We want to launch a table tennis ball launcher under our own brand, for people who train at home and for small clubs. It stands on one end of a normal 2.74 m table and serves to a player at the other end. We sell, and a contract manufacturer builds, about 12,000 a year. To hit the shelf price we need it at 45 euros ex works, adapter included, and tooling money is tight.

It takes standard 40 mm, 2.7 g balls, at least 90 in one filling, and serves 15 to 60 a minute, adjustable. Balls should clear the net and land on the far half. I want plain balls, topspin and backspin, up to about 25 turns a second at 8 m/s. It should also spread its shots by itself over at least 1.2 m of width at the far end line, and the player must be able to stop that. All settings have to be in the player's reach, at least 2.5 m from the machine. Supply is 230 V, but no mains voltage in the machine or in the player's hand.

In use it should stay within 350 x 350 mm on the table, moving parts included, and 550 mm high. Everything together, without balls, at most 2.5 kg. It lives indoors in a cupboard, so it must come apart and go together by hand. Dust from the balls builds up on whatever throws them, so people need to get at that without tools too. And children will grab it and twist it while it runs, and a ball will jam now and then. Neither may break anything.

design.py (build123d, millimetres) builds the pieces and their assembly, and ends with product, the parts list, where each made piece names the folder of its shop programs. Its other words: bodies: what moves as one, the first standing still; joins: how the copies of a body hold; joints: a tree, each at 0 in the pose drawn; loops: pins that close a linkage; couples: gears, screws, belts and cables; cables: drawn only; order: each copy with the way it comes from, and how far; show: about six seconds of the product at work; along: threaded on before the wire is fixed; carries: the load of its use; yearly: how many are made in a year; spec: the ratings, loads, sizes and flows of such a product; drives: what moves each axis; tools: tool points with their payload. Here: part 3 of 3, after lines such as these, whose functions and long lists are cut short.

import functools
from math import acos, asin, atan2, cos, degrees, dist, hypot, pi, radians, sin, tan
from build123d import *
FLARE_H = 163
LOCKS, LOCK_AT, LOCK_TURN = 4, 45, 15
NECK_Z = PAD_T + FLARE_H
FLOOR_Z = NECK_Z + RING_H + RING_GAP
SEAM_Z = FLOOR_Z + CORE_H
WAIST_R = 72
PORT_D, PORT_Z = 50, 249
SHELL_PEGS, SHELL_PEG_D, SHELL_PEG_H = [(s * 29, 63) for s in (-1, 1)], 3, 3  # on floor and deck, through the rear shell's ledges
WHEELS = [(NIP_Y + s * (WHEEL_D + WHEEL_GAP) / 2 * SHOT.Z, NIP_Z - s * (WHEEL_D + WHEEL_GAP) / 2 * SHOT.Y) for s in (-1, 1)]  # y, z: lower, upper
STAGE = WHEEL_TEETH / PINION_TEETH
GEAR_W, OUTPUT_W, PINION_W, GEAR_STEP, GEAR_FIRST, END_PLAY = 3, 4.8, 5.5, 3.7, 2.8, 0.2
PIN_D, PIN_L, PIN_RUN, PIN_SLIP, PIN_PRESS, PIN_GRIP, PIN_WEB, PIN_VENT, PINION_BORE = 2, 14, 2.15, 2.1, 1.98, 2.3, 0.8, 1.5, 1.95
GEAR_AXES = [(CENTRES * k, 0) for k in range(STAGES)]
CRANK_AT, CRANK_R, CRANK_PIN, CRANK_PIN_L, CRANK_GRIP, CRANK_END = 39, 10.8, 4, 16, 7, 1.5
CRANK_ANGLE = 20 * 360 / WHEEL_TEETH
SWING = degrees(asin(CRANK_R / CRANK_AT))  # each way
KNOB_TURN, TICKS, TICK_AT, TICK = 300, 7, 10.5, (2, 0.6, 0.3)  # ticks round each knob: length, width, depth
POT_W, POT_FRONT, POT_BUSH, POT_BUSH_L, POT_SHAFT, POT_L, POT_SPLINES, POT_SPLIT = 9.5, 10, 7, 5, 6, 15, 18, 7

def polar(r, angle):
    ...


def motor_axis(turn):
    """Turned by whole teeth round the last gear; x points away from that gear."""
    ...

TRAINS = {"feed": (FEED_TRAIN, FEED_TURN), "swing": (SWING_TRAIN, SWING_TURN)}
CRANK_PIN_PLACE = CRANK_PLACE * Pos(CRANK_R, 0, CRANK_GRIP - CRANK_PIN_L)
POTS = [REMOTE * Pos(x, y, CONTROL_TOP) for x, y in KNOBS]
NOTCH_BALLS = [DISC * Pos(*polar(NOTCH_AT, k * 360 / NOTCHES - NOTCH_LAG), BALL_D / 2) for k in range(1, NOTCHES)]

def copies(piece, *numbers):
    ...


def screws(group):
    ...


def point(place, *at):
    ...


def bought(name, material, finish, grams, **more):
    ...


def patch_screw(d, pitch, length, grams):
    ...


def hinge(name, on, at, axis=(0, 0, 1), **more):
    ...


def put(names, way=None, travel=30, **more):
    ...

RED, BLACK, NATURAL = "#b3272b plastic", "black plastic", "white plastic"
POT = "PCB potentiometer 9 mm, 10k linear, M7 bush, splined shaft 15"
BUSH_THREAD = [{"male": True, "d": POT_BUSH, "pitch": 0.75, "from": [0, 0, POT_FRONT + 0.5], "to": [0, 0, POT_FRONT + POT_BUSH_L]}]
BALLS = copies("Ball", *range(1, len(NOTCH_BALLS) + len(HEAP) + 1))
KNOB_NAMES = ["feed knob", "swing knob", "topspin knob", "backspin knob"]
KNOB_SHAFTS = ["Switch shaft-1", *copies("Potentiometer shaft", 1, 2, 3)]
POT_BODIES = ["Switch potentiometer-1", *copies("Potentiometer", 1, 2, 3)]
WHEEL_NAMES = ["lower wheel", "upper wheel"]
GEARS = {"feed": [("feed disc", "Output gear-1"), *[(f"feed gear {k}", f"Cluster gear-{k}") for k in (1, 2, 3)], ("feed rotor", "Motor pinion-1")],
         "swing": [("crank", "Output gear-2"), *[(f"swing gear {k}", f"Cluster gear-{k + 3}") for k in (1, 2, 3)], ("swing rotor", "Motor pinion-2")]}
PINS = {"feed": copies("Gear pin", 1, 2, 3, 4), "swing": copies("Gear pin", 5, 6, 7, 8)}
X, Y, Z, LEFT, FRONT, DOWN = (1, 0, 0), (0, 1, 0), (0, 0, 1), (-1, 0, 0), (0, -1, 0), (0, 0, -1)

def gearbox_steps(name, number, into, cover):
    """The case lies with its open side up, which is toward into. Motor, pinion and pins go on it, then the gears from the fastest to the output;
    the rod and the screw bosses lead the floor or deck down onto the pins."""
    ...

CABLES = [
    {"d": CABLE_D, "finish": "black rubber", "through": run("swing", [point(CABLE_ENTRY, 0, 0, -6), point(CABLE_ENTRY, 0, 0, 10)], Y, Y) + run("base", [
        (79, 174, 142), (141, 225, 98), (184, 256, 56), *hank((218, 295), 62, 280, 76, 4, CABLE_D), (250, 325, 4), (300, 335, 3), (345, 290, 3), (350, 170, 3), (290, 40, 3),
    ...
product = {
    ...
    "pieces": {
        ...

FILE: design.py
        "Wheel screw": patch_screw(3, 0.5, 6, 0.7),
        "Wheel washer": {"bought": "ISO7089 M3"},
        "Lock washer": bought("spring lock washer M3, DIN 127 B, 3.1 x 6.2 x 0.8", "spring steel", "zinc steel", 0.14),
        "Pivot washer": bought("large or penny washer M4, 16 x 1.2, zinc steel", "steel", "zinc steel", 1.8),
        "Gear pin": {"bought": f"ISO2338 {PIN_D}x{PIN_L}"},
        "Crank pin": {"bought": f"ISO2338 {CRANK_PIN}x{CRANK_PIN_L}"},
        "Motor socket": bought("JST XH header B2B-XH-A, 2 ways, 3 A", "PA6", NATURAL, 0.3),
        "Motor plug": bought("JST XH plug XHP-2 with crimp contacts, 3 A", "PA6", NATURAL, 0.3),
        "Cable socket": bought("JST XH header B5B-XH-A, 5 ways, 3 A", "PA6", NATURAL, 0.6),
        "Shell switch": bought("subminiature snap switch with hinged lever and angled board pins, 19.8 x 10.2 x 6.4, 5 A at 12 V DC", "PBT", BLACK, 1.6),
        "Remote socket": bought("JST XH side-entry header, 5 ways, 3 A", "PA6", NATURAL, 0.7),
        "Cable plug": bought("JST XH plug XHP-5 with crimp contacts, 3 A", "PA6", NATURAL, 0.7),
        "Strain relief": bought("strain relief bushing, hole 10 x 9, round cord 5", "PA6", BLACK, 0.95),
        "Cable tie": bought("cable tie 2.5 x 100, nylon, 80 N", "pa66", NATURAL, 0.3, flexible=True),
        "Switch potentiometer": bought(POT + ", with on-off switch", "zinc steel", "zinc steel", 4, threads=BUSH_THREAD),
        "Switch shaft": bought(POT + ", with on-off switch", "aluminium", "aluminium", 1.1),
        "Potentiometer": bought(POT, "zinc steel", "zinc steel", 3.4, threads=BUSH_THREAD),
        "Potentiometer shaft": bought(POT, "aluminium", "aluminium", 1.1),
        "Panel nut": bought("thin panel nut M7x0.75, hexagon 10, 2 thick, brass", "brass", "nickel", 0.7, threads=[{"male": False, "d": POT_BUSH, "pitch": 0.75, "from": [0, 0, 0], "to": [0, 0, 2]}]),
        "Lamp": bought("LED 3 mm, green, 2 V 20 mA, on a spacer", "PC", "green plastic", 0.2),
        "Power socket": bought("DC power socket 5.5 x 2.5, board mounted, 24 V 5 A", "PBT", BLACK, 1.7),
        "Barrel plug": bought("DC barrel plug 5.5 x 2.5, moulded on the adapter's lead", "PVC", BLACK, 5),
        "Mains adapter": bought("in-line power supply 230 V to 12 V, 3 A, 36 W, class II", "PC", BLACK, 165),
        "Mains plug": bought("Europlug CEE 7/16, 2.5 A, moulded on 1.5 m of flat cord 2 x 0.75 mm2", "PVC", BLACK, 70),
        "Ball": bought("table tennis ball 40 mm", "ABS", "#f4f1e4 plastic", 2.7, prop=True),
    },
    "bodies": {
        "base": ["Flare-1"],
        "swing": ["Core floor-1", "Pivot washer-1", "Pivot screw-1", "Front shell-1", "Rear shell-1", "Left chassis-1", "Right chassis-1", "Deck-1", "Funnel-1", "Guard-1", "Flare-2",
                  "Feed case-1", "Swing case-1", *copies("Rod bush", 1, 2), *PINS["feed"], *PINS["swing"], *copies("Gear motor", 1, 2), *copies("Gear motor screw", 1, 2, 3, 4),
                  *copies("Launch motor", 1, 2), *copies("Launch motor screw", 1, 2, 3, 4), "Junction board-1", *copies("Motor socket", 1, 2, 3, 4), *copies("Motor plug", 1, 2, 3, 4),
                  "Cable socket-1", "Cable plug-1", "Shell switch-1", "Strain relief-1", *[s for group in ("feed case", "swing case", "junction", "chassis", "floor", "deck") for s in screws(group)], *BALLS[len(NOTCH_BALLS):]],
        **{joint: [gear] for train in GEARS.values() for joint, gear in train[1:-1]},
        "feed disc": ["Output gear-1", "Disc clutch-1", *screws("clutch"), "Feed disc-1", *BALLS[:len(NOTCH_BALLS)]],
        "feed rotor": ["Motor pinion-1", "Gear spindle-1"],
        "crank": ["Output gear-2", "Crank-1", "Crank pin-1", *screws("crank")],
        "swing rotor": ["Motor pinion-2", "Gear spindle-2"],
        **{name: [f"{piece}-{n}" for piece in ("Launch spindle", "Shaft adapter", "Wheel hub", "Tyre", "Wheel washer", "Lock washer", "Wheel screw")] for n, name in enumerate(WHEEL_NAMES, 1)},
        **{name: [shaft, f"Knob-{n}"] for n, (name, shaft) in enumerate(zip(KNOB_NAMES, KNOB_SHAFTS), 1)},
    },
    "joins": [
        *[[pad, "Flare-1", "glue"] for pad in copies("Foot pad", 1, 2, 3, 4)],
        ["Swivel ring-1", "Flare-1", "snap"], ["Flare-2", "Deck-1", "snap"],  # twist locks with a latch and with detents, which the user opens again
        ["Front shell-1", "Rear shell-1", "snap"], ["Strain relief-1", "Rear shell-1", "snap"],
        ["Pivot bush-1", "Swivel ring-1", "press"], ["Rod bush-1", "Deck-1", "press"], ["Rod bush-2", "Core floor-1", "press"],
        ["Guard-1", "Funnel-1", "glue"], ["Crank pin-1", "Crank-1", "press"],
        ["Feed disc-1", "Disc clutch-1", "rests"], ["Funnel-1", "Deck-1", "rests"],  # their weight keeps them on; the pawls turn the disc, and a key holds the funnel
        *[[pin, f"{name.title()} case-1", "press"] for name in PINS for pin in PINS[name]],  # from snug to tight; being shut in at both ends is what keeps them
        *[[f"{a}-{n}", f"{b}-{n}", how] for n in (1, 2) for a, b, how in (("Motor pinion", "Gear spindle", "press"), ("Shaft adapter", "Launch spindle", "press"), ("Tyre", "Wheel hub", "overmould"))],
        *[[socket, "Junction board-1", "solder"] for socket in [*copies("Motor socket", 1, 2, 3, 4), "Cable socket-1", "Shell switch-1"]],
        # Plugs are held by their sprung contacts and pull out by hand
        *[[f"Motor plug-{n}", f"Motor socket-{n}", "press"] for n in (1, 2, 3, 4)],
        ["Cable plug-1", "Cable socket-1", "press"], ["Cable plug-2", "Remote socket-1", "press"], ["Barrel plug-1", "Power socket-1", "press"],
        *[[part, "Control board-1", "solder"] for part in [*POT_BODIES, "Lamp-1", "Power socket-1", "Remote socket-1"]],
        ["Cable boot-1", "Remote top-1", "clamp"], ["Cable boot-1", "Remote bottom-1", "clamp"],
        *[[f"Knob-{n}", shaft, "press"] for n, shaft in enumerate(KNOB_SHAFTS, 1)],
    ],
    "joints": [
        hinge("swing", "base", [0, 0, FLOOR_Z], range=[-SWING, SWING]),  # the crank's throw sets the range; the backup stops lie beyond it
        *[hinge(name, "swing", [0, round(y, 2), round(z, 2)], axis) for name, (y, z), axis in zip(WHEEL_NAMES, WHEELS, (X, LEFT))],
        *[hinge(joint, "swing", point(train * axis, 0, 0, GEAR_FIRST)) for name, (train, turn) in TRAINS.items()
          for (joint, gear), axis in zip(GEARS[name], [*(Pos(*at) for at in GEAR_AXES), motor_axis(turn)])],
        *[hinge(name, "base", point(place, 0, 0, POT_FRONT), DOWN, range=[-KNOB_TURN / 2, KNOB_TURN / 2]) for name, place in zip(KNOB_NAMES, POTS)],
    ],
    "loops": [{"between": ["base", "crank"], "type": "slot", "at": point(CRANK_PIN_PLACE, 0, 0, 3), "axis": [0, 0, 1], "along": [*polar(1, CRANK_ANGLE), 0]}],
    "couples": [{"follows": fast[0], "drive": slow[0], "ratio": -STAGE, "between": [fast[1], slow[1]]} for train in GEARS.values() for slow, fast in zip(train, train[1:])],
    # Feed: 7000 rpm / 353 is 19 rpm; the knob sets 2.4 to 14 rpm, and five notches make that 12 to 70 balls a minute. The disc's clutch slips at the peak.
    # Swing: 7000 rpm / 353 gives 19 sweeps a minute; rated is what the acetal teeth bear for long, and the slip plate lets go at the peak.
    # Wheels: 7000 rpm under load is 14.7 m/s at the tyre. A ball that leaves at 6.5 to 9 m/s lands 1.7 to 2.5 m away, on the far half of a table.
    # The board's limit of 1.1 A sets their peak; a shot takes its 0.3 J a wheel from the 1 J in wheel and rotor, which the motor makes good in a tenth of a second.
    "drives": [
        {"joint": "swing", "by": ["Gear motor-2", "Gear spindle-2"], "rated": 0.6, "peak": 1, "speed": 45},  # the motor turns the crank one way, and speed is that of the faster stroke
        {"joint": "feed disc", "by": ["Gear motor-1", "Gear spindle-1"], "rated": 0.2, "peak": 0.35, "speed": 84},
        *[{"joint": name, "by": [f"Launch motor-{n}", f"Launch spindle-{n}"], "rated": 0.008, "peak": 0.011, "speed": 42000} for n, name in enumerate(WHEEL_NAMES, 1)],
    ],
    "tools": [{"on": "Front shell-1", "at": [0, -WAIST_R, PORT_Z], "payload_kg": 0.0027}, {"on": "Flare-2", "at": [0, 0, SEAM_Z + FLARE_H / 2], "payload_kg": 0.3}],
    "carries": [{"on": ["Flare-2", "Funnel-1", "Feed disc-1"], "newtons": 3}],
    # Supply: 230 V mains, adapter, one rail of 12 V and 3 A, barrel plug, resettable fuse F1 of 3 A, main transistor Q5; 5 V and 20 mA from U2 for controller, knobs and lamp.
    # Stop: the feed knob's switch turns Q5 off, which cuts all four motors. So does the shell switch, which breaks the common plus on the junction board while the front shell is off. There are no brakes, encoders, sensors or fans.
    # The cable has five cores of 0.33 mm2 (AWG 22, which the XH contacts take): the common plus and the four returns from the control board to the junction board.
    # Feed motor, 0.1 A, which Q6 limits to 0.4 A: Q1, core 2. Swing motor, 0.1 A, and 0.15 A when its plate slips: Q2, core 3.
    # Upper wheel, 0.8 A, which Q7 limits to 1.1 A: Q3, core 4. Lower wheel, 0.8 A, which Q8 limits to 1.1 A: Q4, core 5.
    # With both wheels stalled and the feed at its limit that is 2.8 A, within the 3 A of adapter and XH contacts.
    # Each launch motor has a resettable fuse on the junction board too; a red and a black lead run from there to each motor.
    "cables": CABLES,
    "order": [
        {"group": "bushed deck", "steps": [put("Deck-1"), put("Rod bush-1", DOWN)]},
        {"group": "deck", "steps": [*gearbox_steps("feed", 1, Z, "@bushed deck"), put("Disc clutch-1", Z, 50), put(screws("clutch"), Z)]},
        {"group": "junction", "steps": [put("Junction board-1"), put([*copies("Motor socket", 1, 2, 3, 4), "Cable socket-1", "Shell switch-1"], Z, 15)]},
        {"group": "bushed floor", "steps": [put("Core floor-1"), put("Rod bush-2", Z)]},
        {"group": "floor", "steps": [*gearbox_steps("swing", 2, DOWN, "@bushed floor"),  # built upside down
                                     put("Crank-1", DOWN), put(screws("crank"), DOWN), put("Crank pin-1", DOWN), put("@junction", Z), put(screws("junction"), Z)]},
        *[{"group": name, "steps": [put(f"Wheel hub-{n}"), put(f"Tyre-{n}", X)]} for n, name in enumerate(WHEEL_NAMES, 1)],  # the tyre is foamed on the hub, not slid on
        {"group": "ring", "steps": [put("Swivel ring-1"), put("Pivot bush-1", DOWN), put("Slip plate-1", Z), put("Thrust washer-1", Z)]},
        {"group": "funnel", "steps": [put("Funnel-1"), put("Guard-1", Z, 50)]},
        {"group": "rear", "steps": [put("Rear shell-1"), put("Strain relief-1", Y, 20)]},
        {"group": "core", "steps": [
            put("Left chassis-1"), *[put([f"Launch motor-{n}", f"Launch spindle-{n}"], LEFT) for n in (1, 2)], put(copies("Launch motor screw", 1, 2, 3, 4), X),
            put(copies("Shaft adapter", 1, 2), X), put("Right chassis-1", X), put(screws("chassis"), X), put("@floor", DOWN, 70), put(screws("floor"), DOWN, 40),
            put("@rear", path=[[0, 0, SHELL_PEG_H + 1], [0, 90, 0]]), put("@deck", Z, 70), put(screws("deck"), Z, 50), put("@lower wheel", X, 80), put("@upper wheel", X, 80),
            *[put(copies(piece, 1, 2), X, 15) for piece in ("Wheel washer", "Lock washer", "Wheel screw")], put([*copies("Motor plug", 1, 2, 3, 4), "Cable plug-1"], Z, 12),
            put("@ring", DOWN, 40), put("Pivot washer-1", DOWN), put("Pivot screw-1", DOWN), put("Front shell-1", FRONT, 100)]},
        {"group": "control", "steps": [put("Control board-1"), *[put([body, shaft], Z) for body, shaft in zip(POT_BODIES, KNOB_SHAFTS)], put("Lamp-1", Z),
                                       put(["Power socket-1", "Remote socket-1"], DOWN), put("Cable plug-2", Y, 10)]},
        {"group": "remote", "steps": [put("Remote top-1"), put("@control", DOWN, 40), put(screws("control"), DOWN), put(copies("Panel nut", 1, 2, 3, 4), Z), put(copies("Knob", 1, 2, 3, 4), Z),
                                      put("Cable boot-1", DOWN), put("Cable tie-1", in_place="tied"), put("Remote bottom-1", DOWN), put(screws("remote"), DOWN)]},
        put("Flare-1"), put(copies("Foot pad", 1, 2, 3, 4), DOWN, 10),
        put("@core", Z, 40, turn={"at": [0, 0, NECK_Z], "axis": Z, "angle": -LOCK_TURN}),
        put("Feed disc-1", Z, 60),
        put("Flare-2", Z, 60, turn={"at": [0, 0, SEAM_Z], "axis": Z, "angle": -LOCK_TURN}),
        put("@funnel", Z, 150),
        put("@remote", Z), put("Barrel plug-1", Y, 20), put(["Mains adapter-1", "Mains plug-1"], Z),
        *[put(ball, Z, 180) for ball in BALLS],
    ],
    "show": [
        {"move": {"feed knob": 40, "swing knob": 60, "topspin knob": 90, "backspin knob": -30}, "light": True, "seconds": 0.8},
        {"move": {"upper wheel": 1440, "lower wheel": 720}, "seconds": 0.8},
        {"move": {"crank": 360, "feed disc": 360, "upper wheel": 10800, "lower wheel": 5400}, "seconds": 4.4, "steady": True},
    ],
    "spec": {"grams": 2000, "volts": 12, "watts": 36,  # net mass, without balls
             "work": [{"drive": "crank", "by": "motor", "out": "swing", "travel": 30, "newtons": 300, "rated": 600}],
             "loads": [{"joint": "feed disc", "newton_metres": 0.35}, {"joint": "swing", "newton_metres": 1}]},
}
